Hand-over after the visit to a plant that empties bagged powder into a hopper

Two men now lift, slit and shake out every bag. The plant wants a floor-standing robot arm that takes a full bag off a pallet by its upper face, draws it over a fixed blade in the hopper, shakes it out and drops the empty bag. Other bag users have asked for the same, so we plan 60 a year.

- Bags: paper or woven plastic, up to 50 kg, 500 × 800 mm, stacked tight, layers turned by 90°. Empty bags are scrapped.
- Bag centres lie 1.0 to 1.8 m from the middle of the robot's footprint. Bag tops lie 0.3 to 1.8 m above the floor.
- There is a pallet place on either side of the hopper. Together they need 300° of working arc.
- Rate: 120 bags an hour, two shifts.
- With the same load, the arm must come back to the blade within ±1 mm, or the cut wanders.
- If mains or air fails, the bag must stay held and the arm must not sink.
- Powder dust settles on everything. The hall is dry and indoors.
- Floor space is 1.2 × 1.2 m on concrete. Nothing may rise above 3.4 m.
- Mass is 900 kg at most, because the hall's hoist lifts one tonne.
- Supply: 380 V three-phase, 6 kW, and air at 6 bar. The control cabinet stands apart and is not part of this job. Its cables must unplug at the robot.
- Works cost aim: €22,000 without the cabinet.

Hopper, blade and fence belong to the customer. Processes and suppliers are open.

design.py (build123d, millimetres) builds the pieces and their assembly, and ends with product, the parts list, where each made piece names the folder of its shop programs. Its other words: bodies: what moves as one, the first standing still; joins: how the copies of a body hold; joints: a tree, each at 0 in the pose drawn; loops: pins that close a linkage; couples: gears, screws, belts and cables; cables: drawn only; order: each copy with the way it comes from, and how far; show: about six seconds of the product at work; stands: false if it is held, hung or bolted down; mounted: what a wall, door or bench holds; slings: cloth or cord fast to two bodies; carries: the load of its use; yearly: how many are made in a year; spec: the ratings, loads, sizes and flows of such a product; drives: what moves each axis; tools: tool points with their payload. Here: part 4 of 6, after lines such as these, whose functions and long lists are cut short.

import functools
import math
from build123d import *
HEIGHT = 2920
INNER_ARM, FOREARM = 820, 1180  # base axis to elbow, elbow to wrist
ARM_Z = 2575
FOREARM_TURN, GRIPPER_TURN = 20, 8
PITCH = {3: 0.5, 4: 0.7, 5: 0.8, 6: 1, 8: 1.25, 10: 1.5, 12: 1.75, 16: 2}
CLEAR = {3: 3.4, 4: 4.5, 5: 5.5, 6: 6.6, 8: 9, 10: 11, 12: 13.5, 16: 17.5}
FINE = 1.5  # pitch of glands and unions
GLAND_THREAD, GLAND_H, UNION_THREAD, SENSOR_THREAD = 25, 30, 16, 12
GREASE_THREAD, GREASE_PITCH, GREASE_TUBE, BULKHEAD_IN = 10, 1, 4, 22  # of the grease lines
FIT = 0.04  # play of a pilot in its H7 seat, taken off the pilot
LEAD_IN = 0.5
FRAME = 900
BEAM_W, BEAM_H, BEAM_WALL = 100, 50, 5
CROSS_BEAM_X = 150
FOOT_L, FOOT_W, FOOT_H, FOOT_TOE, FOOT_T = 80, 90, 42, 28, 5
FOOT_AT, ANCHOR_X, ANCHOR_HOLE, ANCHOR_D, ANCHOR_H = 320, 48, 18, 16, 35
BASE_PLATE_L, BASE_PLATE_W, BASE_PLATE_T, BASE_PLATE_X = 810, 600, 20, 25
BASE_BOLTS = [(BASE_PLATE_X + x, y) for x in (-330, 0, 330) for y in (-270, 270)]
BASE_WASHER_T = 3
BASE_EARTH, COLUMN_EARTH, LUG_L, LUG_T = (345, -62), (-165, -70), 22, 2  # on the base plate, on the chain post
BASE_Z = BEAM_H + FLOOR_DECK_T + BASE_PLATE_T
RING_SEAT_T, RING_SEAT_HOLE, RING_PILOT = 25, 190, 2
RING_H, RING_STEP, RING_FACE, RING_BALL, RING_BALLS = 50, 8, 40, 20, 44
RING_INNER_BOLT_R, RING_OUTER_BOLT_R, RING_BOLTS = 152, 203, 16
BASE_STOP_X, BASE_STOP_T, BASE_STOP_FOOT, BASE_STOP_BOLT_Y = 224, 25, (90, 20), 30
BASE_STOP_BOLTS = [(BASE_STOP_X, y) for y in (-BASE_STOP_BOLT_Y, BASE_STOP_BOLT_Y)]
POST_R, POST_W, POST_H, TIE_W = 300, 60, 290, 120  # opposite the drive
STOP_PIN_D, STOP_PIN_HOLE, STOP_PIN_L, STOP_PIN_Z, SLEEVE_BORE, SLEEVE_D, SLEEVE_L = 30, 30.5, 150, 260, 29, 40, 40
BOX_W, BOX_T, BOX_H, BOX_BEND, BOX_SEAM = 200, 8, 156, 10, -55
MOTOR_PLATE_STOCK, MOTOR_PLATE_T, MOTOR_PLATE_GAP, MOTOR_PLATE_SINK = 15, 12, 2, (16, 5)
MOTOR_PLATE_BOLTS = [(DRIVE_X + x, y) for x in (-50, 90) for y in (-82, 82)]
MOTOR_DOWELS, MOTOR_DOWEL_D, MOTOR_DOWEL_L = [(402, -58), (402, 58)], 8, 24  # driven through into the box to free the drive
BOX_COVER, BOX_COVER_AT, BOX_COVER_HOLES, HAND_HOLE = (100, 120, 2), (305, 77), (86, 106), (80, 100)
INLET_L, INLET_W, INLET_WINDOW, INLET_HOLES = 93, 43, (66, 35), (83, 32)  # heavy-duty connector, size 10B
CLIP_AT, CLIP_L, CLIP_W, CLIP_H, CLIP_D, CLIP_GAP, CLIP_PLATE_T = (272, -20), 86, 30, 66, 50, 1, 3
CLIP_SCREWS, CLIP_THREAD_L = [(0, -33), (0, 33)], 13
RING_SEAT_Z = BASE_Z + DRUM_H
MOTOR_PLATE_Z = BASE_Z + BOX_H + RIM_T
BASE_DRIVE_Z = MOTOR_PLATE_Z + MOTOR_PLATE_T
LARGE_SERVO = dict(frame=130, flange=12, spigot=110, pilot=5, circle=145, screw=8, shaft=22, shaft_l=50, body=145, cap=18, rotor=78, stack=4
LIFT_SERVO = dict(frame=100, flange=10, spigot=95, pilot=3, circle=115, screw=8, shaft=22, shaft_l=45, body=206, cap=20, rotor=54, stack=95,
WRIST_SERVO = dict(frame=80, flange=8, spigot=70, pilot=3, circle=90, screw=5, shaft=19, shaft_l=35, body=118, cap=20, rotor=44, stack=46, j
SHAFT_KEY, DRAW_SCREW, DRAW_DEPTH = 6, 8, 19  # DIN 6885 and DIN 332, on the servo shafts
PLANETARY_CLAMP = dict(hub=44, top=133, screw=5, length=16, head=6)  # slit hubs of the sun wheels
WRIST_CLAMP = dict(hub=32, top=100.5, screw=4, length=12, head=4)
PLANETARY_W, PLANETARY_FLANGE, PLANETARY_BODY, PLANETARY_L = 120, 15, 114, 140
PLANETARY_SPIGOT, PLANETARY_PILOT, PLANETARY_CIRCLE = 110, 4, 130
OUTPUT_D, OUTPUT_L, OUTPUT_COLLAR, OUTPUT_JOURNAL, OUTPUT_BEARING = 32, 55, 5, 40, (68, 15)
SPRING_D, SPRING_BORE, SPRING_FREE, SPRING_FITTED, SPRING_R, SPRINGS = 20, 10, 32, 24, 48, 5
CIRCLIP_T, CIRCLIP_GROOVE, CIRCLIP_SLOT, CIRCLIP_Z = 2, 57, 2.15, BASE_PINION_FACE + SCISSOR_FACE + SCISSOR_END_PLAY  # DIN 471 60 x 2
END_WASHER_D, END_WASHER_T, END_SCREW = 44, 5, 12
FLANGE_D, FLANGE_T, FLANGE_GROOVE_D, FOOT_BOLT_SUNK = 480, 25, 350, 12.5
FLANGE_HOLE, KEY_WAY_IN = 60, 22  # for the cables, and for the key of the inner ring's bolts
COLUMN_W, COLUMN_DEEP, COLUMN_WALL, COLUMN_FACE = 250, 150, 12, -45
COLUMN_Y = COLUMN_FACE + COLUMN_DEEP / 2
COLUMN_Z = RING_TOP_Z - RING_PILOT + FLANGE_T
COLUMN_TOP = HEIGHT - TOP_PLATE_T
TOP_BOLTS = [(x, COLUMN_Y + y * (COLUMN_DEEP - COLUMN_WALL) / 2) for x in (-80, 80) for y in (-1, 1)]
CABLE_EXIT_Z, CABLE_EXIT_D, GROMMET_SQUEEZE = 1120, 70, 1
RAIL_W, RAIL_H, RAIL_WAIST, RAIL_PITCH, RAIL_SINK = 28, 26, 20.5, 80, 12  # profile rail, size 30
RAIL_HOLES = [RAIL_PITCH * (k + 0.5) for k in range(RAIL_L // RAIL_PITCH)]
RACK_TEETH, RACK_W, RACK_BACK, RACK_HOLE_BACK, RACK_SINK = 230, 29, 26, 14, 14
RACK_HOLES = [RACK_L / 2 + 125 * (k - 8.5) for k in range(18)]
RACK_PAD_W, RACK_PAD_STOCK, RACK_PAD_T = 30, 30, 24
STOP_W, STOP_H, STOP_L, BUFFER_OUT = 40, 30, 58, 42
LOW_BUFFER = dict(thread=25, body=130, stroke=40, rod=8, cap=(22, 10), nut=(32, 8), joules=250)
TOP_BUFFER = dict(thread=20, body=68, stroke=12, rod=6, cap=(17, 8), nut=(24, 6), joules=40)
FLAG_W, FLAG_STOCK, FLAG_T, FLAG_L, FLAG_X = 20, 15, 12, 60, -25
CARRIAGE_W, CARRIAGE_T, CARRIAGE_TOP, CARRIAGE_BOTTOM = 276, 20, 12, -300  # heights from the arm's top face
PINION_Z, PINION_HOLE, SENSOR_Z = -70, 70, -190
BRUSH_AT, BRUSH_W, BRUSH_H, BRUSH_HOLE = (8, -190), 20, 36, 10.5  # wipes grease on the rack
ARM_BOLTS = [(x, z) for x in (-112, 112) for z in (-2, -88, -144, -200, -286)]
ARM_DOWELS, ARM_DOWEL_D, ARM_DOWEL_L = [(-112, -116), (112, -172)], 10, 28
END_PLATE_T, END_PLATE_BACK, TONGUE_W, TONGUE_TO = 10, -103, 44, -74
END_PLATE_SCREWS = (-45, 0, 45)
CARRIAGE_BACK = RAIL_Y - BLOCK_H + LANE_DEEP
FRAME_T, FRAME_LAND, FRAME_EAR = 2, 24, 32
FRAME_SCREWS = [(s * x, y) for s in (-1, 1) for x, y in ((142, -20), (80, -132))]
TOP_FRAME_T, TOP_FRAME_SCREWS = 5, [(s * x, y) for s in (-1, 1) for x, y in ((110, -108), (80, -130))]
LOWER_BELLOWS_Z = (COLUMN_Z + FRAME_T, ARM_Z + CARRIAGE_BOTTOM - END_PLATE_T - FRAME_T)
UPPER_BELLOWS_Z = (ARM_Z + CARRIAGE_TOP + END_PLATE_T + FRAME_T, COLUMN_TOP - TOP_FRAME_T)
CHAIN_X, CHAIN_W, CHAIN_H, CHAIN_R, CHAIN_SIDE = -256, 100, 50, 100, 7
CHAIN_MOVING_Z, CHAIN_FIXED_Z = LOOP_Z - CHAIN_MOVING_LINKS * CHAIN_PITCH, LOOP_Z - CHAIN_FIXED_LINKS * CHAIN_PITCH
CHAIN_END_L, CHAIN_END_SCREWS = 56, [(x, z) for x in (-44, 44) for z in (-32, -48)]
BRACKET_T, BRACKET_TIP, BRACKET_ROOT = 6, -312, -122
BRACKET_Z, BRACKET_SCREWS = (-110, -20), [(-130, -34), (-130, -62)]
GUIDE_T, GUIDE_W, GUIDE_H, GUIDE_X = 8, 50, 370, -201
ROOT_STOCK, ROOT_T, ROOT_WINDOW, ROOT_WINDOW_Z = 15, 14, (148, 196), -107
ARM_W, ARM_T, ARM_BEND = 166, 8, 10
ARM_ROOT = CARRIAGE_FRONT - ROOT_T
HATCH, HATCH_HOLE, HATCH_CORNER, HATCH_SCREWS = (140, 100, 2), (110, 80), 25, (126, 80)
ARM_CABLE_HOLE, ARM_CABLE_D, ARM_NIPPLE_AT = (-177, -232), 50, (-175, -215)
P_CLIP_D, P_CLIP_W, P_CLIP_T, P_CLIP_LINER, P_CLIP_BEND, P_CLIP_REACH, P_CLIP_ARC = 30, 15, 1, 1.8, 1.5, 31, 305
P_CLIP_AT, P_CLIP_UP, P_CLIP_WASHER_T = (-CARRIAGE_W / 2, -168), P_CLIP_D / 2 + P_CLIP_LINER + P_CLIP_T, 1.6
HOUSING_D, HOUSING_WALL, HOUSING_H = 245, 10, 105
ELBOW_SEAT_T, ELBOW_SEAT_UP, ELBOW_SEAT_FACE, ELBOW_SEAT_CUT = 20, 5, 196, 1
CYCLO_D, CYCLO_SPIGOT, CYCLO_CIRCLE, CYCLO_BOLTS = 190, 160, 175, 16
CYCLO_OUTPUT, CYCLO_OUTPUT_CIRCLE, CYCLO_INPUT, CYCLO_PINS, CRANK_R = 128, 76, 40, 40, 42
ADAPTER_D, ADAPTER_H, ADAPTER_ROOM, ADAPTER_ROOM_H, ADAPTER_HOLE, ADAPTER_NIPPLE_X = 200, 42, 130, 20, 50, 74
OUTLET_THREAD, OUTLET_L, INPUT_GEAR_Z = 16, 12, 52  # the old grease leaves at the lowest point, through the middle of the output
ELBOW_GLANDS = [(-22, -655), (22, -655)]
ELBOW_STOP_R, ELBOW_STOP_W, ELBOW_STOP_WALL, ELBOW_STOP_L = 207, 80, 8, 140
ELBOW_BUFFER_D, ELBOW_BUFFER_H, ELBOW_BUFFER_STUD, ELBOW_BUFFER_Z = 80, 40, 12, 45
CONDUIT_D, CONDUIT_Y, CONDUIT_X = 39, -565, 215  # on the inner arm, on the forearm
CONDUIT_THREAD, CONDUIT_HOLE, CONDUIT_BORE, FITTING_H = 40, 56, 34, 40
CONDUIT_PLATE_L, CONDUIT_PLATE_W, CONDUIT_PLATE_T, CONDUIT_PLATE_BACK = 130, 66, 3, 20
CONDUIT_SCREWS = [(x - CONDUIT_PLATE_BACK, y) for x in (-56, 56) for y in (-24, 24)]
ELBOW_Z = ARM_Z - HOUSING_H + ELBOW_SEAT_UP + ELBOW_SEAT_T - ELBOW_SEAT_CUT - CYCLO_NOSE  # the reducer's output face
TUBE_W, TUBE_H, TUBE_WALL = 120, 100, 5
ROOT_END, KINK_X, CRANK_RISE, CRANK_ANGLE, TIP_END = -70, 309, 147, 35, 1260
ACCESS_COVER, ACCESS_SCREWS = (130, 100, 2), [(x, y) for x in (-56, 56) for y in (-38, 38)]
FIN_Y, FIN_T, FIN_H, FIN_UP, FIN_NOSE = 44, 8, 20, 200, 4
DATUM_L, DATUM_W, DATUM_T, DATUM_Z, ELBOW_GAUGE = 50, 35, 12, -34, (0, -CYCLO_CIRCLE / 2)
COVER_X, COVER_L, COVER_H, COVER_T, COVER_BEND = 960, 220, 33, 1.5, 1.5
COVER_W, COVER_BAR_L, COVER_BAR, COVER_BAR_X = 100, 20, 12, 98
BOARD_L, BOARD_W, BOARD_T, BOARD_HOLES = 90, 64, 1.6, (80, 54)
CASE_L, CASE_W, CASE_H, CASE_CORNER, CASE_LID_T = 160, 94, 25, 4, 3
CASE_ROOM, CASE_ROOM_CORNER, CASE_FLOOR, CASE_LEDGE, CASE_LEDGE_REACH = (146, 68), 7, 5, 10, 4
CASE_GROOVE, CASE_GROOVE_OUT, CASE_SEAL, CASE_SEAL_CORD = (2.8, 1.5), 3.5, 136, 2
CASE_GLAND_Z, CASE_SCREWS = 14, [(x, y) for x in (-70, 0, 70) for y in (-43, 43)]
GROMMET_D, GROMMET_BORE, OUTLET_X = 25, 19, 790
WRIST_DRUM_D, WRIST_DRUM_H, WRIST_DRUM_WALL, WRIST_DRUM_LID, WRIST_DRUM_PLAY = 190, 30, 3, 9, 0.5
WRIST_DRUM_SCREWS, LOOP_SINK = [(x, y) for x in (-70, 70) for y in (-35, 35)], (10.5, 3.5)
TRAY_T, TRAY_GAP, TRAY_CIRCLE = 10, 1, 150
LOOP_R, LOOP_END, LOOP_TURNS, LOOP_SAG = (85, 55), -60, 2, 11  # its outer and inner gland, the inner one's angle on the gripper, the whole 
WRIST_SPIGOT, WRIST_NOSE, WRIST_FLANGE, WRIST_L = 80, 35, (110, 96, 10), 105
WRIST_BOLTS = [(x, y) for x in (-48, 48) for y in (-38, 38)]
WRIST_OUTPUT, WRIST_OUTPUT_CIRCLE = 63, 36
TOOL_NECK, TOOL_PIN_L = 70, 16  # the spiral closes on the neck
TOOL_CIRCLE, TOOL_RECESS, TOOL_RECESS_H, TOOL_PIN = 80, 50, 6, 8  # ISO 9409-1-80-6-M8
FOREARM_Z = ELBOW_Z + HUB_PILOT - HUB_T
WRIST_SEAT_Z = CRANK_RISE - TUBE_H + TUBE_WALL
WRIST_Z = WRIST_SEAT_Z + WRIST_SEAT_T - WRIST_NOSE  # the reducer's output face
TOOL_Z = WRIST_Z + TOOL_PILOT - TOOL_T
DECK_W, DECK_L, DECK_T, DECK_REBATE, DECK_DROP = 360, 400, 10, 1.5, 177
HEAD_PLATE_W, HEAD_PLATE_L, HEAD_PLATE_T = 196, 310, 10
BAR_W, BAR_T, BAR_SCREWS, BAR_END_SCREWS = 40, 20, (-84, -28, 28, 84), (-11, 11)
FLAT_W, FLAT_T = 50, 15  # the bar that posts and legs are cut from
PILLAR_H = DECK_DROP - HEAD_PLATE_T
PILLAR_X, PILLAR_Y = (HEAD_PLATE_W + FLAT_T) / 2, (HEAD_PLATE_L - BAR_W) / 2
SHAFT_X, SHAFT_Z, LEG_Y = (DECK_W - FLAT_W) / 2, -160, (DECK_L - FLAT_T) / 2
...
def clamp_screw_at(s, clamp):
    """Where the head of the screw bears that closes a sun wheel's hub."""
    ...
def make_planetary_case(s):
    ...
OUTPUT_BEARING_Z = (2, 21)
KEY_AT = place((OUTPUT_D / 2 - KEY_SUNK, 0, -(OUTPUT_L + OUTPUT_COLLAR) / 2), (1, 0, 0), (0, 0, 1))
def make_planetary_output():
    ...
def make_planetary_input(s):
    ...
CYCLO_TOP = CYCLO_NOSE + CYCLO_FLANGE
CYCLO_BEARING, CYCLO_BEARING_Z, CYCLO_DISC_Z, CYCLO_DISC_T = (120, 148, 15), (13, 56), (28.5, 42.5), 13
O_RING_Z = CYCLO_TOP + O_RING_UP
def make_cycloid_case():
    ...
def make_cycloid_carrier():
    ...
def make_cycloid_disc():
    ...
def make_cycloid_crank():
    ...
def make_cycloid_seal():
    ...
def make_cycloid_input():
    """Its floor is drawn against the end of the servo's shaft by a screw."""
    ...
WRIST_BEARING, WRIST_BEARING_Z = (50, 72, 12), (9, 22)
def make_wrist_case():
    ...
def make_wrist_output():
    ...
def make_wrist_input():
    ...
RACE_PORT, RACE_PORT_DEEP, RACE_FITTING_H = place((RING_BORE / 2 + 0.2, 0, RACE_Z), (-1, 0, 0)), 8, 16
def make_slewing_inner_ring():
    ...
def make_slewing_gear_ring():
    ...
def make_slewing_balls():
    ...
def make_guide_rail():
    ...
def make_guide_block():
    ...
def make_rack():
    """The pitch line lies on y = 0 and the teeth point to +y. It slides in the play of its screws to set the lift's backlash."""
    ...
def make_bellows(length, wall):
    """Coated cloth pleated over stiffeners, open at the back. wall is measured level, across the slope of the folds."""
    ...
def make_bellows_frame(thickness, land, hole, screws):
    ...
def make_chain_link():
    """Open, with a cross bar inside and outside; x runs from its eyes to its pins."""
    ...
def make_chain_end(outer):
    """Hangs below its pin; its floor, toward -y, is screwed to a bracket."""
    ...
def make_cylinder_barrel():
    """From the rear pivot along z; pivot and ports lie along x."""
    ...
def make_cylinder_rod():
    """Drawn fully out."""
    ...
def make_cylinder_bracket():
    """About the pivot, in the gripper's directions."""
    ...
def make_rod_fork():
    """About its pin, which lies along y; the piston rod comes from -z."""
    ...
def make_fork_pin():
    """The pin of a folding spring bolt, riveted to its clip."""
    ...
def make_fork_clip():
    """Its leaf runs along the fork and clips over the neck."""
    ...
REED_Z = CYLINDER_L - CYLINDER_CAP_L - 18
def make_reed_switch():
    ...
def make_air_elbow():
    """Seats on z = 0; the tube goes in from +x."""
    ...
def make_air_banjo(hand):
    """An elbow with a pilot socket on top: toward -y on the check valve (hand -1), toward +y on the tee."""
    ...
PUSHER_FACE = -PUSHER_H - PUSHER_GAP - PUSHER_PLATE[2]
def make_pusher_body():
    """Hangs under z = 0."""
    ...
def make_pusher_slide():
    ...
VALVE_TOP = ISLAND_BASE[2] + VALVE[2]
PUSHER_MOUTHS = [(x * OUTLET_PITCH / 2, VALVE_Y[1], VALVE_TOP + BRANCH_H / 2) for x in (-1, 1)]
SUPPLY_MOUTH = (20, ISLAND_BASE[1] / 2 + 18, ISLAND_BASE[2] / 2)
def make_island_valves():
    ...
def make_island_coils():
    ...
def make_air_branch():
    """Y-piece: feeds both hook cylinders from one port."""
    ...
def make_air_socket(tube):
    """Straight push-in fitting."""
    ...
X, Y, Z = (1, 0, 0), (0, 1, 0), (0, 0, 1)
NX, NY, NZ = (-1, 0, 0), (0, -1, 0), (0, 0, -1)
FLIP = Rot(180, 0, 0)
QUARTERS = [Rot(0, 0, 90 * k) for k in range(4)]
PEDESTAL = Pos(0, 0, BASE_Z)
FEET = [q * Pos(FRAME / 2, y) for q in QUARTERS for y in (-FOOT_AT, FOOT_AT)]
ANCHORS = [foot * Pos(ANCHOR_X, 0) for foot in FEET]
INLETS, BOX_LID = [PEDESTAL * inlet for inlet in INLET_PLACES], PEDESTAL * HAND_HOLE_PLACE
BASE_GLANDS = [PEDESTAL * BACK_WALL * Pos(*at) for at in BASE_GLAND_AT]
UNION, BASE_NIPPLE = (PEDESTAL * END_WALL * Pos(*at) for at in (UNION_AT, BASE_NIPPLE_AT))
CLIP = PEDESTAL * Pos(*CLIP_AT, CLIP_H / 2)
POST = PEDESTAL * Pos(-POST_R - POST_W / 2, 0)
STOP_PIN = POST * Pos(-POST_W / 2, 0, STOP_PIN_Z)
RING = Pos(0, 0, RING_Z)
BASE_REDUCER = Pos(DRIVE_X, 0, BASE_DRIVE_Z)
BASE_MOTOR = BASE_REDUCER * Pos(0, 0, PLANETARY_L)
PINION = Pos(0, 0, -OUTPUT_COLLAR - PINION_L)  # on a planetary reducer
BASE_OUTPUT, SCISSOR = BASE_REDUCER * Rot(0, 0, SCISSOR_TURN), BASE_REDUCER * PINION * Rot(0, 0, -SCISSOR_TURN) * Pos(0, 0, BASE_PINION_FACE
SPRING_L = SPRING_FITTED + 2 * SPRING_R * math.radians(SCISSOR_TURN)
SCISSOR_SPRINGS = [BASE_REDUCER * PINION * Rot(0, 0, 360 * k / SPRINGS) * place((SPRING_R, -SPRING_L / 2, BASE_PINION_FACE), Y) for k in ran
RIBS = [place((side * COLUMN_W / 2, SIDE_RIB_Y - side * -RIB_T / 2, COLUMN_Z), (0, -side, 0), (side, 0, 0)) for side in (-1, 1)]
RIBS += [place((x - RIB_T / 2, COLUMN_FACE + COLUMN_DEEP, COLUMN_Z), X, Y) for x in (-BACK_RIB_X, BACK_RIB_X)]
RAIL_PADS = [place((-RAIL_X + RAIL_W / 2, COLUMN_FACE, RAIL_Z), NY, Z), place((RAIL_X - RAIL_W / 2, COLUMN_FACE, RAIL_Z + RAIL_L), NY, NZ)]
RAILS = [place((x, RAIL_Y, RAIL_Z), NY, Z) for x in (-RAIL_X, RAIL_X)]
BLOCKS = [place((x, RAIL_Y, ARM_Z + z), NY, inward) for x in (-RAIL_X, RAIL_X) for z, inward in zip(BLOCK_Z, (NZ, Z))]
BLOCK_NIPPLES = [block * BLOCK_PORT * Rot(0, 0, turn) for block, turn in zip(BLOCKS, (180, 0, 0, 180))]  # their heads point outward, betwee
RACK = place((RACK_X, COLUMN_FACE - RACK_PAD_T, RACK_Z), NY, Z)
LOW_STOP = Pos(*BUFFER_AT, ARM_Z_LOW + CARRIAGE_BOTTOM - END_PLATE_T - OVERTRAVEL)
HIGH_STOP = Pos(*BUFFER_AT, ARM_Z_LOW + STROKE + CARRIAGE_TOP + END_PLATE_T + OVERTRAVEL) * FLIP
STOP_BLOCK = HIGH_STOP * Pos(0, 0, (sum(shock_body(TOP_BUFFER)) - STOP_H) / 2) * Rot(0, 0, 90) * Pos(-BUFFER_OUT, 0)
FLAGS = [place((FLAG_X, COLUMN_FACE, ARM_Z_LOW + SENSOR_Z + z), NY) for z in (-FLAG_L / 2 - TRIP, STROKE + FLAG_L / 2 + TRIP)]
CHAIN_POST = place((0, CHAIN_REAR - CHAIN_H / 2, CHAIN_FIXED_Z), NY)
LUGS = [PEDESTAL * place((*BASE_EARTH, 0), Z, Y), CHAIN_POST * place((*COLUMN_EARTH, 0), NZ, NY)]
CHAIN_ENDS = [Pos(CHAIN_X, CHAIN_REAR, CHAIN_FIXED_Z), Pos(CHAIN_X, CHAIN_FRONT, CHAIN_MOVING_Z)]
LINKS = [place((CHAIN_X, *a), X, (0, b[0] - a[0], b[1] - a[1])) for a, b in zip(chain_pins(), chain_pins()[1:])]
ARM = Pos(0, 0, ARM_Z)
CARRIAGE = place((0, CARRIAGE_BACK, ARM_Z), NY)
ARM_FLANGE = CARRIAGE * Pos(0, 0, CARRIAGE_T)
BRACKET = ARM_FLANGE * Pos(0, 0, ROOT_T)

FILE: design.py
P_CLIP = ARM_FLANGE * Pos(*P_CLIP_AT, ROOT_T)
P_CLIP_WASHER = P_CLIP * Pos(P_CLIP_REACH, 0, 2 * P_CLIP_T + FIT)
END_PLATES = [ARM * Pos(0, 0, CARRIAGE_TOP), ARM * Pos(0, 0, CARRIAGE_BOTTOM) * Rot(0, 180, 0)]
FRAMES = [Pos(0, 0, COLUMN_Z), *(plate * Pos(0, 0, END_PLATE_T) for plate in END_PLATES)]
LIFT_REDUCER = ARM_FLANGE * Pos(0, PINION_Z)
LIFT_ROTOR = LIFT_REDUCER * Pos(0, 0, PLANETARY_L)  # the coupling's screw faces down
LIFT_MOTOR = LIFT_ROTOR * Rot(0, 0, -90)  # the plugs lie on the right
SENSOR = ARM_FLANGE * Pos(FLAG_X, SENSOR_Z)
HATCHES = [ARM * face for face in HATCH_PLACES]
BRUSH, ARM_NIPPLE = CARRIAGE * Pos(*BRUSH_AT), ARM * place((ARM_W / 2, *ARM_NIPPLE_AT), X)
ELBOW_STOP = ARM * Pos(0, ELBOW_STOP_R - INNER_ARM, -HOUSING_H - ELBOW_STOP_L) * Rot(0, 0, 45)
CYCLOID = Pos(0, -INNER_ARM, ELBOW_Z)
ADAPTER = CYCLOID * Pos(0, 0, CYCLO_TOP)
ELBOW_MOTOR = ADAPTER * Pos(0, 0, ADAPTER_H)

FORE = Pos(0, -INNER_ARM, FOREARM_Z) * Rot(0, 0, FOREARM_TURN)
FORE_TOP = FORE * Pos(0, 0, CRANK_RISE)
CARRIER = CYCLOID * Rot(0, 0, FOREARM_TURN)
CONDUIT_PLATES = [ARM * Pos(0, CONDUIT_Y) * Rot(0, 0, -90), FORE * Pos(CONDUIT_X, 0)]
COVER = FORE_TOP * Pos(COVER_X, 0)
COVER_BARS = [COVER * half * Pos(x, COVER_W / 2) for half in QUARTERS[::2] for x in (-COVER_BAR_X, COVER_BAR_X)]
BOX_GLANDS = [COVER * face for face in CASE_PORTS]
WRIST_DRUM = FORE * Pos(FOREARM, 0, WRIST_SEAT_Z - TUBE_WALL - WRIST_DRUM_H)
WRIST_REDUCER = FORE * Pos(FOREARM, 0, WRIST_Z)
WRIST_INPUT = WRIST_REDUCER * Rot(0, 0, 90)  # the motor's plugs face the elbow
WRIST_MOTOR = WRIST_INPUT * Pos(0, 0, WRIST_L)
WRIST_OUT = WRIST_REDUCER * Rot(0, 0, GRIPPER_TURN - FOREARM_TURN)
TOOL = WRIST_OUT * Pos(0, 0, TOOL_Z - WRIST_Z)
LOOP_GLANDS = [FORE * Pos(FOREARM - LOOP_R[0], 0, WRIST_SEAT_Z), TOOL * Pos(*HEAD_GLAND_AT, -HEAD_PLATE_T) * FLIP]  # their nuts point away from the spiral

DECK = TOOL * Pos(0, 0, -DECK_DROP)
HANDS = [DECK, DECK * Rot(0, 0, 180)]  # right, left
PILLARS = [hand * place((HEAD_PLATE_W / 2, y, 0), X, Z) for hand in HANDS for y in (-PILLAR_Y, PILLAR_Y)]
LEGS = [hand * place((SHAFT_X, side * DECK_L / 2, SHAFT_Z), (0, -side, 0), Z) for hand in HANDS for side in (-1, 1)]
BEARINGS = [leg * Pos(0, 0, FLAT_T - BEARING_SUNK) for leg in LEGS]
SHAFTS = [hand * place((SHAFT_X, 0, SHAFT_Z), Y, NX) for hand in HANDS]
HOOKS = [shaft * Pos(0, 0, z) for shaft in SHAFTS for z in HOOK_HOLES[::2]]
LEVERS = [hand * place((SHAFT_X, LEVER_T / 2 - CYLINDER_Y, SHAFT_Z), NY, X) for hand in HANDS]
LEVER_PINS = [hand * place((LEVER_PIN[0], -CYLINDER_Y, LEVER_PIN[1]), Y, X) for hand in HANDS]
PIVOTS = [hand * Pos(PIVOT[0], -CYLINDER_Y, PIVOT[1]) for hand in HANDS]
CYLINDERS = [pivot * place((0, 0, 0), (math.cos(math.radians(CYLINDER_TILT)), 0, -math.sin(math.radians(CYLINDER_TILT))), NY) for pivot in PIVOTS]
FORKS = [cylinder * Pos(0, 0, FORK_AT) * Rot(0, 0, 90) for cylinder in CYLINDERS]
PUSHER = DECK * Pos(0, 0, -DECK_T)
AIR_PORTS = [cylinder * place((CYLINDER_CAP / 2 - 1, 0, z), X, NY) for cylinder in CYLINDERS for z in CYLINDER_PORTS]  # rear, front
AIR_ELBOWS = [PUSHER * place((-PUSHER_W / 2, y, z), NX, Z) for y, z in PUSHER_PORTS]
ISLAND = DECK * Pos(*ISLAND_AT)


def on(frame, points, z=0, under=False):
    """Places for screws whose heads bear at height z of a frame: from above, or from under it."""
    return [frame * Pos(x, y, z) * (FLIP if under else Pos()) for x, y in points]


# name: (standard, thread, length, places)
CAP, BUTTON, SUNK = "ISO4762", "ISO7380", "ISO10642"
SCREWS = {
    "Base bolt": (CAP, 16, 40, on(PEDESTAL, BASE_BOLTS, BASE_WASHER_T)),
    "Inlet screw": (CAP, 4, 12, [p for inlet in INLETS for p in on(inlet, grid_of(*INLET_HOLES), 4)]),
    "Earth screw": (CAP, 6, 8, [lug * Pos(0, 0, LUG_T) for lug in LUGS]),
    "Clamp screw": (CAP, 6, 80, on(CLIP, CLIP_SCREWS, CLIP_H / 2 + CLIP_PLATE_T)),
    "Box cover screw, thread lock": (BUTTON, 5, 8, on(BOX_LID, grid_of(*BOX_COVER_HOLES), BOX_COVER[2])),
    "Base stop bolt": (CAP, 12, 40, on(Pos(), BASE_STOP_BOLTS, COLUMN_Z + BASE_STOP_FOOT[1])),
    "Stop screw, thread lock": (CAP, 8, 30, on(POST, [(0, 0)], POST_H)),
    "Inner ring bolt": (CAP, 12, 55, on(RING, circle_of(2 * RING_INNER_BOLT_R, RING_BOLTS), RING_H - 13)),
    "Base reducer screw": (BUTTON, 8, 20, on(Pos(), BASE_REDUCER_BOLTS, MOTOR_PLATE_Z + MOTOR_PLATE_SINK[1], True)),
    "Base pinion screw, thread lock": (CAP, END_SCREW, 25, on(BASE_REDUCER * PINION, [(0, 0)], -END_WASHER_T, True)),
    "Base motor screw": (CAP, 8, 25, on(BASE_MOTOR, circle_of(LARGE_SERVO["circle"], 4), LARGE_SERVO["flange"])),
    "Coupling screw": (CAP, PLANETARY_CLAMP["screw"], PLANETARY_CLAMP["length"], [at * clamp_screw_at(s, PLANETARY_CLAMP) for at, s in ((BASE_REDUCER, LARGE_SERVO), (LIFT_REDUCER, LIFT_SERVO))]),
    "Wrist coupling screw": (CAP, WRIST_CLAMP["screw"], WRIST_CLAMP["length"], [WRIST_INPUT * clamp_screw_at(WRIST_SERVO, WRIST_CLAMP)]),
    "Motor plate screw": (CAP, 12, 25, on(Pos(), MOTOR_PLATE_BOLTS, BASE_DRIVE_Z)),
    "Foot bolt": (CAP, 12, 30, on(Pos(), circle_of(2 * RING_OUTER_BOLT_R, RING_BOLTS), COLUMN_Z - FOOT_BOLT_SUNK)),
    "Rail screw": (CAP, 8, 25, [p for rail in RAILS for p in on(rail, [(x, 0) for x in RAIL_HOLES], RAIL_H - RAIL_SINK)]),
    "Rack screw": (CAP, 8, 25, on(RACK, [(x, -RACK_HOLE_BACK) for x in RACK_HOLES], RACK_W - RACK_SINK - 1)),
    "Top plate screw": (SUNK, 6, 16, on(Pos(), TOP_BOLTS, HEIGHT)),
    "Top frame screw": (SUNK, 5, 12, on(Pos(), TOP_FRAME_SCREWS, HEIGHT)),
    "Foot frame screw, thread lock": (BUTTON, 5, 8, on(FRAMES[0], FRAME_SCREWS, FRAME_T)),
    "Carriage frame screw, thread lock": (BUTTON, 5, 8, [p for frame in FRAMES[1:] for p in on(frame, FRAME_SCREWS, FRAME_T)]),
    "Fixed end screw": (CAP, 5, 12, on(CHAIN_POST, [(CHAIN_X + x, z) for x, z in CHAIN_END_SCREWS], BRACKET_T)),
    "Moving end screw": (CAP, 5, 12, on(BRACKET, [(CHAIN_X + x, CHAIN_MOVING_Z - ARM_Z + z) for x, z in CHAIN_END_SCREWS], BRACKET_T)),
    "Bracket screw": (CAP, 6, 16, on(BRACKET, BRACKET_SCREWS, BRACKET_T)),
    "P-clip screw, thread lock": (CAP, 6, 12, on(P_CLIP_WASHER, [(0, 0)], P_CLIP_WASHER_T)),
    "Block screw": (CAP, 8, 20, on(CARRIAGE, BLOCK_BOLTS, CARRIAGE_T - 8.5)),
    "Lift reducer screw": (CAP, 8, 25, on(CARRIAGE, LIFT_REDUCER_BOLTS, 8.5, True)),
    "Lift pinion screw, thread lock": (CAP, END_SCREW, 25, on(LIFT_REDUCER * PINION, [(0, 0)], -END_WASHER_T, True)),
    "Lift motor screw": (CAP, 8, 25, on(LIFT_MOTOR, circle_of(LIFT_SERVO["circle"], 4), LIFT_SERVO["flange"])),
    "End plate screw": (SUNK, 6, 20, [p for plate in END_PLATES for p in on(plate, [(x, CARRIAGE_BACK - CARRIAGE_T / 2) for x in END_PLATE_SCREWS], END_PLATE_T)]),
    "Arm bolt": (CAP, 10, 30, on(ARM_FLANGE, ARM_BOLTS, ROOT_T)),
    "Hatch screw, thread lock": (BUTTON, 5, 8, [p for hatch in HATCHES for p in on(hatch, grid_of(*HATCH_SCREWS), HATCH[2])]),
    "Input gear screw, thread lock": (CAP, DRAW_SCREW, 25, on(CYCLOID, [(0, 0)], INPUT_GEAR_Z, True)),
    "Elbow reducer bolt": (CAP, 8, 70, on(ADAPTER, circle_of(CYCLO_CIRCLE, CYCLO_BOLTS), ADAPTER_H - 8.5)),
    "Elbow motor screw": (CAP, 8, 25, on(ELBOW_MOTOR, circle_of(LARGE_SERVO["circle"], 4), LARGE_SERVO["flange"])),
    "Arm conduit screw": (CAP, 5, 12, on(CONDUIT_PLATES[0], CONDUIT_SCREWS, CONDUIT_PLATE_T)),
    "Forearm conduit screw": (CAP, 5, 12, on(CONDUIT_PLATES[1], CONDUIT_SCREWS, CONDUIT_PLATE_T)),
    "Forearm bolt": (CAP, 12, 40, on(FORE, circle_of(CYCLO_OUTPUT_CIRCLE, 6), 0, True)),
    "Access screw, thread lock": (BUTTON, 5, 8, on(FORE, ACCESS_SCREWS, -TUBE_H - ACCESS_COVER[2], True)),
    "Board screw": (CAP, 3, 6, on(COVER, grid_of(*BOARD_HOLES), CASE_LEDGE + BOARD_T)),
    "Lid screw, thread lock": (BUTTON, 4, 35, on(COVER, CASE_SCREWS, CASE_H + CASE_LID_T)),
    "Cover screw": (BUTTON, 5, 8, [bar * place((0, COVER_T, COVER_BAR / 2), Y) for bar in COVER_BARS]),
    "Drum screw, thread lock": (BUTTON, 5, 12, on(WRIST_DRUM, WRIST_DRUM_SCREWS, WRIST_DRUM_ROOM + LOOP_SINK[1], True)),
    "Tray screw, thread lock": (BUTTON, 5, 16, on(TOOL, TRAY_SCREWS, TRAY_T - LOOP_SINK[1])),
    "Wrist reducer screw": (CAP, 6, 20, on(WRIST_REDUCER, WRIST_BOLTS, WRIST_NOSE + WRIST_FLANGE[2])),
    "Wrist motor screw": (CAP, 5, 20, on(WRIST_MOTOR, circle_of(WRIST_SERVO["circle"], 4), WRIST_SERVO["flange"])),
    "Tool flange screw": (CAP, 6, 20, on(TOOL, circle_of(WRIST_OUTPUT_CIRCLE, 6), TOOL_RECESS_H + 6.5, True)),
    "Tool bolt": (CAP, 8, 18, on(TOOL, TOOL_BOLTS, -HEAD_PLATE_T, True)),
    "Head plate screw": (SUNK, 6, 25, on(TOOL, HEAD_PLATE_BOLTS)),
    "Cross bar screw": (CAP, 6, 20, [p for pillar in PILLARS for p in on(pillar, [(PILLAR_H - BAR_T / 2, y) for y in BAR_END_SCREWS], FLAT_T - 6.5)]),
    "Pillar screw": (CAP, 6, 20, on(DECK, PILLAR_BOLTS, -DECK_T, True)),

    "Leg screw": (CAP, 6, 20, on(DECK, LEG_BOLTS)),
    "Cylinder bracket screw, thread lock": (CAP, 6, 12, on(DECK, CLEVIS_BOLTS, -DECK_T - CLEVIS_T, True)),
    "Pusher screw": (CAP, 6, 20, on(DECK, PUSHER_SCREWS)),
    "Stripper screw, thread lock": (BUTTON, 5, 8, on(PUSHER, STRIPPER_SCREWS, PUSHER_FACE - STRIPPER_T, True)),
    "Island screw": (CAP, 4, 30, on(ISLAND, ISLAND_SCREWS, ISLAND_BASE[2])),
    "Lever screw, thread lock": (CAP, 6, 12, [lever * place((0, -SHAFT_SQUARE / 2 - 12, LEVER_T / 2), NY) for lever in LEVERS]),
}


def screws(name):
    standard, size, length, places = SCREWS[name]
    screw = {CAP: make_cap_screw, BUTTON: make_button_screw, SUNK: make_sunk_screw}[standard](size, length)
    return [at * screw for at in places]


def each(places, piece):
    return [at * piece for at in places]


def servo_bearings(motor, s):
    return [motor * Pos(0, 0, z) for z in (2, servo_room(s)[2] + 2)]


if __name__ == "__main__":
    large_bearing = make_ball_bearing(LARGE_SERVO["journal"], *LARGE_SERVO["bearing"])
    planetary_output = make_planetary_output()
    planetary_bearing = make_ball_bearing(OUTPUT_JOURNAL, *OUTPUT_BEARING)
    UPRIGHT_MOTORS, OUTPUTS = [BASE_MOTOR, ELBOW_MOTOR], [BASE_OUTPUT, LIFT_REDUCER]
    assembly = Compound(children=[
        *each([q * Pos(0, (FRAME - BEAM_W) / 2, BEAM_H / 2) for q in QUARTERS], make_floor_beam()),  # Floor beam
        *each([Pos(x, 0, BEAM_H / 2) * QUARTERS[1] for x in (-CROSS_BEAM_X, CROSS_BEAM_X)], make_cross_beam()),  # Cross beam
        Pos(0, 0, BEAM_H) * make_floor_deck(),  # Floor deck-1
        *each(FEET, make_anchor_foot()),  # Anchor foot
        *each(ANCHORS, make_floor_anchor()),  # Floor anchor
        *each([anchor * Pos(0, 0, FOOT_T) for anchor in ANCHORS], make_ring(17, 30, BASE_WASHER_T)),  # Anchor washer
        *each([anchor * Pos(0, 0, FOOT_T + BASE_WASHER_T) for anchor in ANCHORS], make_nut(ANCHOR_D, 24, 14.8)),  # Anchor nut
        Pos(0, 0, BASE_Z - BASE_PLATE_T) * make_base_plate(),  # Base plate-1
        PEDESTAL * make_pedestal_drum(),  # Pedestal drum-1
        Pos(0, 0, RING_SEAT_Z) * make_ring_seat(),  # Ring seat-1
        Pos(0, 0, RING_SEAT_Z + RING_SEAT_T) * make_gear_guard(),  # Gear guard-1
        PEDESTAL * make_pinion_box_front(),  # Pinion box front-1
        PEDESTAL * make_pinion_box_back(),  # Pinion box back-1
        BOX_LID * make_box_cover(),  # Box cover-1
        POST * make_stop_post(),  # Stop post-1
        Pos(0, 0, RING_SEAT_Z) * make_post_tie(),  # Post tie-1
        STOP_PIN * make_stop_pin(),  # Stop pin-1
        STOP_PIN * place((STOP_PIN_L, 0, 0), NX) * make_ring(SLEEVE_BORE, SLEEVE_D, SLEEVE_L),  # Stop buffer-1
        *each([CLIP * FLIP, CLIP], make_clamp_half()),  # Bundle clamp half
        CLIP * place((0, 0, 0), X) * make_clamp_insert(),  # Bundle clamp insert-1
        CLIP * Pos(0, 0, CLIP_H / 2) * make_clamp_plate(),  # Bundle clamp plate-1
        Pos(0, 0, BASE_Z + BOX_H) * make_motor_rim(),  # Motor rim-1
        Pos(0, 0, MOTOR_PLATE_Z) * make_motor_plate(),  # Motor plate-1
        *each(on(Pos(), MOTOR_DOWELS, BASE_DRIVE_Z - MOTOR_DOWEL_L), make_dowel(MOTOR_DOWEL_D, MOTOR_DOWEL_L)),  # Motor dowel
        INLETS[0] * make_inlet(),  # Power inlet-1
        INLETS[1] * make_inlet(),  # Signal inlet-1
        *each(LUGS, make_earth_lug()),  # Earth lug
        *each(on(PEDESTAL, BASE_BOLTS), make_ring(17, 30, BASE_WASHER_T)),  # Base washer
        UNION * make_fitting(UNION_THREAD, 20, 19, 16, 8.2),  # Air inlet-1
        *each(BASE_GLANDS + on(ARM, ELBOW_GLANDS) + LOOP_GLANDS, make_fitting(GLAND_THREAD, 8, 30, GLAND_H, 18)),  # Cable gland
        *each([Pos(0, 0, RING_SEAT_Z + RING_SEAT_T) * GUARD_NIPPLE, ADAPTER * Pos(ADAPTER_NIPPLE_X, 0, ADAPTER_H)], make_grease_nipple()),  # Grease nipple
        *each([BASE_NIPPLE, ARM_NIPPLE], make_bulkhead_nipple()),  # Bulkhead nipple
        RING * RACE_PORT * make_fitting(6, 5, 10, RACE_FITTING_H, GREASE_TUBE + 0.2),  # Raceway fitting-1
        place((BASE_STOP_X - BASE_STOP_T / 2, 0, COLUMN_Z), X) * make_base_stop(),  # Base stop-1
        RING * make_slewing_inner_ring(),  # Slewing bearing inner ring-1
        RING * make_slewing_balls(),  # Slewing bearing balls-1
        RING * make_slewing_gear_ring(),  # Slewing bearing gear ring-1
        BASE_REDUCER * make_planetary_case(LARGE_SERVO),  # Base reducer case-1
        BASE_OUTPUT * planetary_output,  # Base reducer output-1
        BASE_REDUCER * make_planetary_input(LARGE_SERVO),  # Base reducer sun-1
        *each([BASE_REDUCER * Pos(0, 0, z) for z in OUTPUT_BEARING_Z], planetary_bearing),  # Base reducer bearing
        BASE_OUTPUT * PINION * make_base_pinion(),  # Base pinion-1
        SCISSOR * make_scissor_gear(),  # Scissor gear-1
        *each(SCISSOR_SPRINGS, make_ring(SPRING_BORE, SPRING_D, SPRING_L)),  # Scissor spring
        BASE_REDUCER * PINION * Pos(0, 0, CIRCLIP_Z) * make_circlip(),  # Scissor circlip-1
        *each([r * KEY_AT for r in OUTPUTS], make_key()),  # Pinion key
        *each([r * PINION * Pos(0, 0, -END_WASHER_T) for r in OUTPUTS], make_end_washer()),  # End washer
        *each(UPRIGHT_MOTORS, make_servo_housing(LARGE_SERVO)),  # Servo housing
        *each(UPRIGHT_MOTORS, make_servo_stator(LARGE_SERVO)),  # Servo stator
        *each(UPRIGHT_MOTORS, make_servo_rotor(LARGE_SERVO)),  # Servo rotor
        *each(UPRIGHT_MOTORS, make_servo_brake(LARGE_SERVO)),  # Servo brake
        *each(UPRIGHT_MOTORS, make_servo_encoder(LARGE_SERVO)),  # Servo encoder
        *each(UPRIGHT_MOTORS, make_servo_plugs(LARGE_SERVO, False)),  # Servo plugs
        *each([p for m in UPRIGHT_MOTORS for p in servo_bearings(m, LARGE_SERVO)], large_bearing),  # Servo bearing
        Pos(0, 0, COLUMN_Z - FLANGE_T) * make_foot_flange(),  # Foot flange-1
        Pos(0, RING_INNER_BOLT_R, COLUMN_Z) * make_blanking_plug(),  # Flange plug-1
        Pos(0, 0, COLUMN_Z) * make_grommet(FLANGE_HOLE, FLANGE_HOLE - 5, FLANGE_T, 4),  # Flange grommet-1
        Pos(0, 0, COLUMN_Z) * make_column_tube(),  # Column tube-1
        *each(RIBS, make_column_rib()),  # Column rib
        *each(RAIL_PADS, make_rail_pad()),  # Rail pad
        RACK * Pos(0, -RACK_HOLE_BACK, -RACK_PAD_T) * make_rack_pad(),  # Rack pad-1
        STOP_BLOCK * make_stop_block(),  # Stop block-1
        LOW_STOP * make_shock_absorber(LOW_BUFFER),  # Lift buffer-1
        Pos(*BUFFER_AT, COLUMN_Z) * make_nut(LOW_BUFFER["thread"], *LOW_BUFFER["nut"]),  # Lift buffer nut-1
        HIGH_STOP * make_shock_absorber(TOP_BUFFER),  # Lift top buffer-1
        STOP_BLOCK * place((BUFFER_OUT, 0, STOP_H), Z, Y) * make_nut(TOP_BUFFER["thread"], *TOP_BUFFER["nut"]),  # Lift top buffer nut-1
        *each(FLAGS, make_limit_flag()),  # Limit flag
        place((-COLUMN_W / 2, COLUMN_Y, CABLE_EXIT_Z), NX) * make_column_grommet(),  # Column grommet-1
        CHAIN_POST * make_chain_post(),  # Chain post-1
        Pos(0, 0, COLUMN_TOP) * make_top_plate(),  # Top plate-1
        *each(RAILS, make_guide_rail()),  # Guide rail
        *each(BLOCKS, make_guide_block()),  # Guide block
        *each(BLOCK_NIPPLES, make_angled_nipple()),  # Block nipple
        RACK * make_rack(),  # Rack-1
        *each(FRAMES, make_bellows_frame(FRAME_T, FRAME_LAND, CLEAR[5], FRAME_SCREWS)),  # Bellows frame
        Pos(0, 0, UPPER_BELLOWS_Z[1]) * make_bellows_frame(TOP_FRAME_T, FRAME_LAND + 16, 5, TOP_FRAME_SCREWS),  # Bellows top frame-1
        Pos(0, 0, LOWER_BELLOWS_Z[0]) * make_bellows(LOWER_BELLOWS_Z[1] - LOWER_BELLOWS_Z[0], 1.2),  # Lower bellows-1
        Pos(0, 0, UPPER_BELLOWS_Z[0]) * make_bellows(UPPER_BELLOWS_Z[1] - UPPER_BELLOWS_Z[0], 3.5),  # Upper bellows-1
        *each(LINKS, make_chain_link()),  # Chain link
        CHAIN_ENDS[0] * make_chain_end(False),  # Chain fixed end-1
        CHAIN_ENDS[1] * make_chain_end(True),  # Chain moving end-1
        CARRIAGE * make_carriage_plate(),  # Carriage plate-1
        *each(END_PLATES, make_carriage_end_plate()),  # Carriage end plate
        *each(on(ARM_FLANGE, ARM_DOWELS, ROOT_T - 2 - ARM_DOWEL_L), make_dowel(ARM_DOWEL_D, ARM_DOWEL_L)),  # Arm dowel
        SENSOR * make_limit_sensor(),  # Limit sensor-1
        BRUSH * make_rack_brush(),  # Rack brush-1
        BRUSH * Pos(0, 0, CARRIAGE_T) * make_nut(GREASE_THREAD, 16, 5),  # Brush nut-1
        LIFT_REDUCER * make_planetary_case(LIFT_SERVO),  # Lift reducer case-1
        LIFT_REDUCER * planetary_output,  # Lift reducer output-1
        LIFT_REDUCER * make_planetary_input(LIFT_SERVO),  # Lift reducer sun-1
        *each([LIFT_REDUCER * Pos(0, 0, z) for z in OUTPUT_BEARING_Z], planetary_bearing),  # Lift reducer bearing
        LIFT_REDUCER * PINION * make_lift_pinion(),  # Lift pinion-1
        LIFT_MOTOR * make_servo_housing(LIFT_SERVO),  # Lift servo housing-1
        LIFT_MOTOR * make_servo_stator(LIFT_SERVO),  # Lift servo stator-1
        LIFT_ROTOR * make_servo_rotor(LIFT_SERVO),  # Lift servo rotor-1
        LIFT_MOTOR * make_servo_brake(LIFT_SERVO),  # Lift servo brake-1
        LIFT_MOTOR * make_servo_encoder(LIFT_SERVO),  # Lift servo encoder-1
        LIFT_MOTOR * make_servo_plugs(LIFT_SERVO, True),  # Lift servo plugs-1
        *each(servo_bearings(LIFT_MOTOR, LIFT_SERVO), large_bearing),  # Lift servo bearing
        ARM_FLANGE * make_arm_flange(),  # Arm flange-1
        ARM * make_arm_left_side(),  # Arm left side-1
        ARM * make_arm_right_side(),  # Arm right side-1
        ARM * Pos(0, 0, -ARM_T) * make_arm_top(),  # Arm top-1
        ARM * make_arm_knee(),  # Arm knee-1
        ARM * make_arm_bottom(),  # Arm bottom-1
        *each(HATCHES, make_arm_hatch()),  # Arm hatch
        ARM * Pos(0, -INNER_ARM, -HOUSING_H) * make_elbow_housing(),  # Elbow housing-1
        ARM * Pos(0, -INNER_ARM, ELBOW_SEAT_UP - HOUSING_H) * make_elbow_seat(),  # Elbow seat-1
        ELBOW_STOP * make_elbow_stop(),  # Elbow stop-1
        *each([ELBOW_STOP * face for face in ELBOW_BUFFER_PLACES], make_buffer(ELBOW_BUFFER_D, ELBOW_BUFFER_H, ELBOW_BUFFER_STUD, 16)),  # Elbow buffer
        ARM * Pos(0, -INNER_ARM - HOUSING_D / 2, -HOUSING_H) * make_zero_pointer(),  # Zero pointer-1
        ARM * place((-ARM_W / 2, *ARM_CABLE_HOLE), NX) * make_grommet(ARM_CABLE_D, ARM_CABLE_D - 5, ARM_T, 5),  # Arm grommet-1
        P_CLIP * make_p_clip_band(),  # P-clip band-1
        P_CLIP * make_p_clip_liner(),  # P-clip liner-1
        P_CLIP_WASHER * make_ring(6.4, 12, P_CLIP_WASHER_T),  # P-clip washer-1
        BRACKET * make_chain_bracket(),  # Chain bracket-1
        ARM * place((GUIDE_X, ARM_ROOT, BRACKET_Z[0]), X, Y) * make_chain_guide(),  # Chain guide-1
        *each(CONDUIT_PLATES, make_conduit_plate()),  # Conduit plate
        *each([p * Pos(0, 0, CONDUIT_PLATE_T) for p in CONDUIT_PLATES], make_fitting(CONDUIT_THREAD, 12, 48, FITTING_H, CONDUIT_BORE)),  # Conduit fitting
        *each([p * FLIP for p in CONDUIT_PLATES], make_nut(CONDUIT_THREAD, 46, 8)),  # Conduit locknut
        CYCLOID * make_cycloid_case(),  # Elbow reducer case-1
        CARRIER * make_cycloid_carrier(),  # Elbow reducer output-1
        *each([CARRIER * Pos(0, 0, z) for z in CYCLO_DISC_Z], make_cycloid_disc()),  # Elbow reducer disc
        *each(on(CARRIER, circle_of(2 * CRANK_R, 3, 0)), make_cycloid_crank()),  # Elbow reducer crank
        *each([CYCLOID * Pos(0, 0, z) for z in CYCLO_BEARING_Z], make_ball_bearing(*CYCLO_BEARING)),  # Elbow reducer bearing
        CYCLOID * make_cycloid_seal(),  # Elbow reducer seal-1
        CYCLOID * make_cycloid_input(),  # Elbow reducer input gear-1
        CARRIER * FLIP * make_screw_plug(),  # Grease outlet plug-1
        CYCLOID * Pos(0, 0, O_RING_Z) * make_o_ring(),  # Adapter O-ring-1
        ADAPTER * make_motor_adapter(),  # Motor adapter-1
        ELBOW_MOTOR * Pos(0, 0, -adapter_steps()[1][1][1]) * make_shaft_seal(),  # Input seal-1
        FORE * make_forearm_hub(),  # Forearm hub-1
        FORE * Pos(0, 0, -TUBE_H / 2) * make_forearm_root(),  # Forearm root-1
        FORE * Pos(KINK_X, 0, -TUBE_H / 2) * Rot(0, -CRANK_ANGLE, 0) * make_forearm_crank(),  # Forearm crank-1
        FORE_TOP * Pos(0, 0, -TUBE_H / 2) * make_forearm_tip(),  # Forearm tip-1
        *each([FORE * place((ROOT_END, 0, -TUBE_H / 2), NX), FORE_TOP * place((TIP_END, 0, -TUBE_H / 2), X)], make_forearm_cap()),  # Forearm cap
        *each([FORE * place((0, y + FIN_T / 2, 0), NY) for y in (-FIN_Y, FIN_Y)], make_forearm_fin()),  # Forearm fin
        FORE * Pos(0, -TUBE_W / 2, DATUM_Z) * make_datum_block(),  # Datum block-1
        FORE * Pos(0, 0, -TUBE_H - ACCESS_COVER[2]) * make_access_cover(),  # Access cover-1
        *each(COVER_BARS, make_cover_bar()),  # Cover bar
        COVER * make_forearm_cover(),  # Forearm cover-1
        COVER * make_terminal_box(),  # Terminal box-1
        *each(BOX_GLANDS, make_box_gland_body()),  # Box gland
        *each(BOX_GLANDS, make_box_gland_seal()),  # Box gland seal
        *each(BOX_GLANDS, make_box_gland_dome_nut()),  # Box gland nut
        COVER * Pos(0, 0, CASE_H - CASE_GROOVE[1] / 2) * make_lid_seal(),  # Lid seal-1
        COVER * Pos(0, 0, CASE_H) * make_terminal_lid(),  # Terminal lid-1
        COVER * Pos(0, 0, CASE_LEDGE) * make_terminal_board(),  # Terminal board-1
        FORE_TOP * Pos(OUTLET_X, 0) * make_grommet(GROMMET_D, GROMMET_BORE, TUBE_WALL, 3),  # Forearm grommet-1
        FORE * Pos(FOREARM, 0, WRIST_SEAT_Z) * make_wrist_seat(),  # Wrist seat-1
        WRIST_REDUCER * make_wrist_case(),  # Wrist reducer case-1
        WRIST_OUT * make_wrist_output(),  # Wrist reducer output-1
        WRIST_INPUT * make_wrist_input(),  # Wrist reducer sun-1
        *each([WRIST_REDUCER * Pos(0, 0, z) for z in WRIST_BEARING_Z], make_ball_bearing(*WRIST_BEARING)),  # Wrist reducer bearing
        WRIST_MOTOR * make_servo_housing(WRIST_SERVO),  # Wrist servo housing-1
        WRIST_MOTOR * make_servo_stator(WRIST_SERVO),  # Wrist servo stator-1
        WRIST_MOTOR * make_servo_rotor(WRIST_SERVO),  # Wrist servo rotor-1
        WRIST_MOTOR * make_servo_encoder(WRIST_SERVO),  # Wrist servo encoder-1
        WRIST_MOTOR * make_servo_plugs(WRIST_SERVO, True),  # Wrist servo plugs-1
        *each(servo_bearings(WRIST_MOTOR, WRIST_SERVO), make_ball_bearing(WRIST_SERVO["journal"], *WRIST_SERVO["bearing"])),  # Wrist servo bearing
        WRIST_DRUM * make_wrist_drum(),  # Wrist drum-1
        TOOL * make_wrist_tray(),  # Wrist tray-1

        TOOL * make_tool_flange(),  # Tool flange-1
        TOOL * Pos(*TOOL_PIN_AT, -TOOL_PIN_L / 2) * make_dowel(TOOL_PIN, TOOL_PIN_L),  # Tool dowel-1
        TOOL * Pos(0, 0, LEAD_IN - TOOL_RECESS_H) * make_centring_ring(),  # Centring ring-1
        TOOL * Pos(0, 0, -HEAD_PLATE_T) * make_head_plate(),  # Head plate-1
        *each([DECK * Pos(0, y, PILLAR_H - BAR_T) for y in (-PILLAR_Y, PILLAR_Y)], make_cross_bar()),  # Cross bar
        *each(PILLARS, make_pillar()),  # Pillar
        DECK * Pos(0, 0, -DECK_T) * make_gripper_deck(),  # Gripper deck-1
        *each(LEGS, make_gripper_leg()),  # Gripper leg
        *each(BEARINGS, make_bearing_outer_ring()),  # Hook bearing outer ring
        *each(BEARINGS, make_bearing_inner_ring()),  # Hook bearing inner ring
        *each(SHAFTS, make_hook_shaft()),  # Hook shaft
        *each(HOOKS, make_hook()),  # Hook
        *each([h * HOOK_PIN_AT for h in HOOKS], make_spring_pin()),  # Hook pin
        *each([h * place((-SHAFT_SQUARE / 2, 0, 0), NX) for h in HOOKS], make_lock_nut()),  # Hook nut
        *each([h * place((SHAFT_SQUARE / 2, 0, 0), X) for h in HOOKS], make_nut(8, 13, HOOK_SEAT_NUT)),  # Hook seat nut
        *each(LEVERS, make_hook_lever()),  # Hook lever
        *each(FORKS, make_rod_fork()),  # Rod fork
        *each(FORKS, make_fork_pin()),  # Fork pin
        *each(FORKS, make_fork_clip()),  # Fork clip
        *each([fork * Pos(0, 0, -FORK_L - JAM_NUT) for fork in FORKS], make_nut(ROD_THREAD, 18, JAM_NUT)),  # Jam nut
        *each(CYLINDERS, make_cylinder_barrel()),  # Hook cylinder barrel
        *each(CYLINDERS, make_cylinder_rod()),  # Hook cylinder rod
        *each([c * Pos(0, 0, REED_Z) for c in CYLINDERS], make_reed_switch()),  # Reed switch
        *each(PIVOTS, make_cylinder_bracket()),  # Cylinder bracket
        *each([p * place((0, CLEVIS_W / 2, 0), Y) for p in PIVOTS], make_shoulder_screw()),  # Pivot screw
        *each([p * place((0, -CLEVIS_W / 2, 0), NY) for p in PIVOTS], make_lock_nut()),  # Pivot nut
        *each(AIR_ELBOWS, make_air_elbow()),  # Air elbow
        *each(AIR_PORTS[0::2], make_air_banjo(-1)),  # Hook check valve
        *each(AIR_PORTS[1::2], make_air_banjo(1)),  # Air tee
        PUSHER * make_pusher_body(),  # Stripper cylinder body-1
        PUSHER * make_pusher_slide(),  # Stripper cylinder slide-1
        PUSHER * Pos(0, 0, PUSHER_FACE - STRIPPER_T) * make_stripper_plate(),  # Stripper plate-1
        ISLAND * make_island_valves(),  # Valve island valves-1
        ISLAND * make_island_coils(),  # Valve island coils-1
        *each(on(ISLAND, [(x, VALVE_Y[0]) for x, y, z in PUSHER_MOUTHS], VALVE_TOP), make_air_branch()),  # Valve island branch
        *each(on(ISLAND, [(x, y) for x, y, z in PUSHER_MOUTHS], VALVE_TOP), make_air_socket(AIR_TUBE)),  # Valve island outlet
        ISLAND * place(SUPPLY_MOUTH, Y) * Pos(0, 0, -BRANCH_H / 2) * make_air_socket(8),  # Valve island inlet-1
        *screws("Base bolt"),  # Base bolt
        *screws("Inlet screw"),  # Inlet screw
        *screws("Earth screw"),  # Earth screw
        *screws("Clamp screw"),  # Clamp screw
        *screws("Box cover screw, thread lock"),  # Box cover screw, thread lock
        *screws("Base stop bolt"),  # Base stop bolt
        *screws("Stop screw, thread lock"),  # Stop screw, thread lock
        *screws("Inner ring bolt"),  # Inner ring bolt
        *screws("Base reducer screw"),  # Base reducer screw
        *screws("Base pinion screw, thread lock"),  # Base pinion screw, thread lock
        *screws("Base motor screw"),  # Base motor screw
        *screws("Coupling screw"),  # Coupling screw
        *screws("Wrist coupling screw"),  # Wrist coupling screw
        *screws("Motor plate screw"),  # Motor plate screw
        *screws("Foot bolt"),  # Foot bolt
        *screws("Rail screw"),  # Rail screw
        *screws("Rack screw"),  # Rack screw
        *screws("Top plate screw"),  # Top plate screw
        *screws("Top frame screw"),  # Top frame screw
        *screws("Foot frame screw, thread lock"),  # Foot frame screw, thread lock
        *screws("Carriage frame screw, thread lock"),  # Carriage frame screw, thread lock
        *screws("Fixed end screw"),  # Fixed end screw
        *screws("Moving end screw"),  # Moving end screw
        *screws("Bracket screw"),  # Bracket screw
        *screws("P-clip screw, thread lock"),  # P-clip screw, thread lock
        *screws("Block screw"),  # Block screw
        *screws("Lift reducer screw"),  # Lift reducer screw
        *screws("Lift pinion screw, thread lock"),  # Lift pinion screw, thread lock
        *screws("Lift motor screw"),  # Lift motor screw
        *screws("End plate screw"),  # End plate screw
        *screws("Arm bolt"),  # Arm bolt
        *screws("Hatch screw, thread lock"),  # Hatch screw, thread lock
        *screws("Input gear screw, thread lock"),  # Input gear screw, thread lock
        *screws("Elbow reducer bolt"),  # Elbow reducer bolt
        *screws("Elbow motor screw"),  # Elbow motor screw
        *screws("Arm conduit screw"),  # Arm conduit screw
        *screws("Forearm conduit screw"),  # Forearm conduit screw
        *screws("Forearm bolt"),  # Forearm bolt
        *screws("Access screw, thread lock"),  # Access screw, thread lock
        *screws("Board screw"),  # Board screw
        *screws("Cover screw"),  # Cover screw
        *screws("Lid screw, thread lock"),  # Lid screw, thread lock
        *screws("Drum screw, thread lock"),  # Drum screw, thread lock
        *screws("Tray screw, thread lock"),  # Tray screw, thread lock
        *screws("Wrist reducer screw"),  # Wrist reducer screw
        *screws("Wrist motor screw"),  # Wrist motor screw
        *screws("Tool flange screw"),  # Tool flange screw
        *screws("Tool bolt"),  # Tool bolt
        *screws("Head plate screw"),  # Head plate screw
        *screws("Cross bar screw"),  # Cross bar screw
        *screws("Pillar screw"),  # Pillar screw
        *screws("Leg screw"),  # Leg screw
        *screws("Cylinder bracket screw, thread lock"),  # Cylinder bracket screw, thread lock
        *screws("Pusher screw"),  # Pusher screw
        *screws("Stripper screw, thread lock"),  # Stripper screw, thread lock
        *screws("Island screw"),  # Island screw
        *screws("Lever screw, thread lock"),  # Lever screw, thread lock
    ])


# ================================================================ the product
STEEL, ALUMINIUM, STAINLESS, GEAR_STEEL = "mild steel S235", "aluminium 6061-T6", "stainless steel 304", "case-hardening steel 16MnCr5"
ORANGE, PALE, FLOOR_GREY, BLACK, ANODISED = "#eb9f2c paint", "#e4e4e0 paint", "#a9a7a0 paint", "#1c1b1d paint", "anodised aluminium"


def point(frame, x=0, y=0, z=0):
    return [round(v, 4) for v in (frame * Pos(x, y, z)).position]


def way(frame, x=0, y=0, z=1):
    return [round(v, 7) for v in ((frame * Pos(x, y, z)).position - frame.position).normalized()]


def made(material, finish, *names):
    return {name: {"folder": name.lower().replace(" ", "_"), "material": material, "finish": finish} for name in names}


def bought(title, parts):
    """The parts of one bought unit: name -> material, finish, grams and, if it has any, threads."""
    return {name: {"bought": title, "material": material, "finish": finish, "grams": grams, **({"threads": threads[0]} if threads else {})} for name, (material, finish, grams, *threads) in parts.items()}


def tapped(size, points, mouth, floor, pitch=None):
    return [{"male": False, "d": size, "pitch": pitch or PITCH[size], "from": [x, y, mouth], "to": [x, y, floor]} for x, y in points]


def port(size, face, depth, pitch=None):
    """A thread that goes into a face."""
    return [{"male": False, "d": size, "pitch": pitch or PITCH[size], "from": point(face), "to": point(face, z=-depth)}]


def stud(size, start, end, pitch=None):
    return [{"male": True, "d": size, "pitch": pitch or PITCH[size], "from": [0, 0, start], "to": [0, 0, end]}]


def clamp_thread(s, clamp):
    x, y, z = clamp_screw_at(s, clamp).position
    return [{"male": False, "d": clamp["screw"], "pitch": PITCH[clamp["screw"]], "from": [x, 1, z], "to": [x, y + clamp["length"] + 1, z]}]


def servo(name, title, s, grams):
    housing, stator, rotor, bearing, brake = grams
    end = [tapped(DRAW_SCREW, [(0, 0)], -s["shaft_l"], DRAW_DEPTH - s["shaft_l"])] if s["shaft"] > 21 else []
    return bought(title, {f"{name} housing": ("aluminium", BLACK, housing), f"{name} stator": ("copper and electrical steel", "copper", stator), f"{name} rotor": ("steel and magnets", "bright steel", rotor, *end),
                          f"{name} bearing": ("bearing steel", "ground steel", bearing), f"{name} encoder": ("FR4 and glass", "green plastic", housing // 60), f"{name} plugs": ("zinc", "#303032 paint", housing // 18),
                          **({f"{name} brake": ("steel and copper", "zinc steel", brake)} if s["brake"] else {})})


def planetary(name, s, ratio, rated, peak, bearings):
    case_threads = tapped(8, circle_of(PLANETARY_CIRCLE, 4), 0, PLANETARY_FLANGE + 1) + tapped(8, circle_of(s["circle"], 4), PLANETARY_L, PLANETARY_L - 18)
    return bought(f"planetary reducer 120, two stages, {ratio} to 1, {rated} N m rated, {peak} N m peak, 1 arcmin of play, {bearings} across the shaft", {
        f"{name} case": ("steel and aluminium", "#3a3a3c paint", 5600, case_threads), f"{name} output": ("steel", "bright steel", 1800, tapped(END_SCREW, [(0, 0)], -OUTPUT_L, 28 - OUTPUT_L)),
        f"{name} sun": ("steel", "bright steel", 480, clamp_thread(s, PLANETARY_CLAMP)), f"{name} bearing": ("bearing steel", "ground steel", 290)})


def shock_absorber(name, s, grams, nut_grams):
    size = f"M{s['thread']} x {FINE}"
    return {**bought(f"self-compensating hydraulic shock absorber {size}, stroke {s['stroke']}, {s['joules']} J, with a steel cap", {name: ("steel", "blackened steel", grams, stud(s["thread"], *shock_body(s), FINE))}),
            **bought(f"lock nut {size} for a shock absorber", {f"{name} nut": ("steel", "blackened steel", nut_grams, tapped(s["thread"], [(0, 0)], 0, s["nut"][1], FINE))})}


CHAIN_END_THREADS = [{"male": False, "d": 5, "pitch": PITCH[5], "from": [x, -CHAIN_H / 2, z], "to": [x, BRACKET_T + 1 - CHAIN_H / 2, z]} for x, z in CHAIN_END_SCREWS]  # brass inserts
PIECES = {
    **made(STEEL, FLOOR_GREY, "Floor beam", "Cross beam", "Floor deck", "Anchor foot"),
    **made(STEEL, PALE, "Base plate", "Pedestal drum", "Ring seat", "Gear guard", "Pinion box front", "Pinion box back", "Box cover", "Motor rim", "Motor plate", "Stop post", "Post tie", "Foot flange", "Column tube", "Column rib", "Rail pad", "Rack pad",
           "Stop block", "Limit flag", "Chain post", "Top plate"),
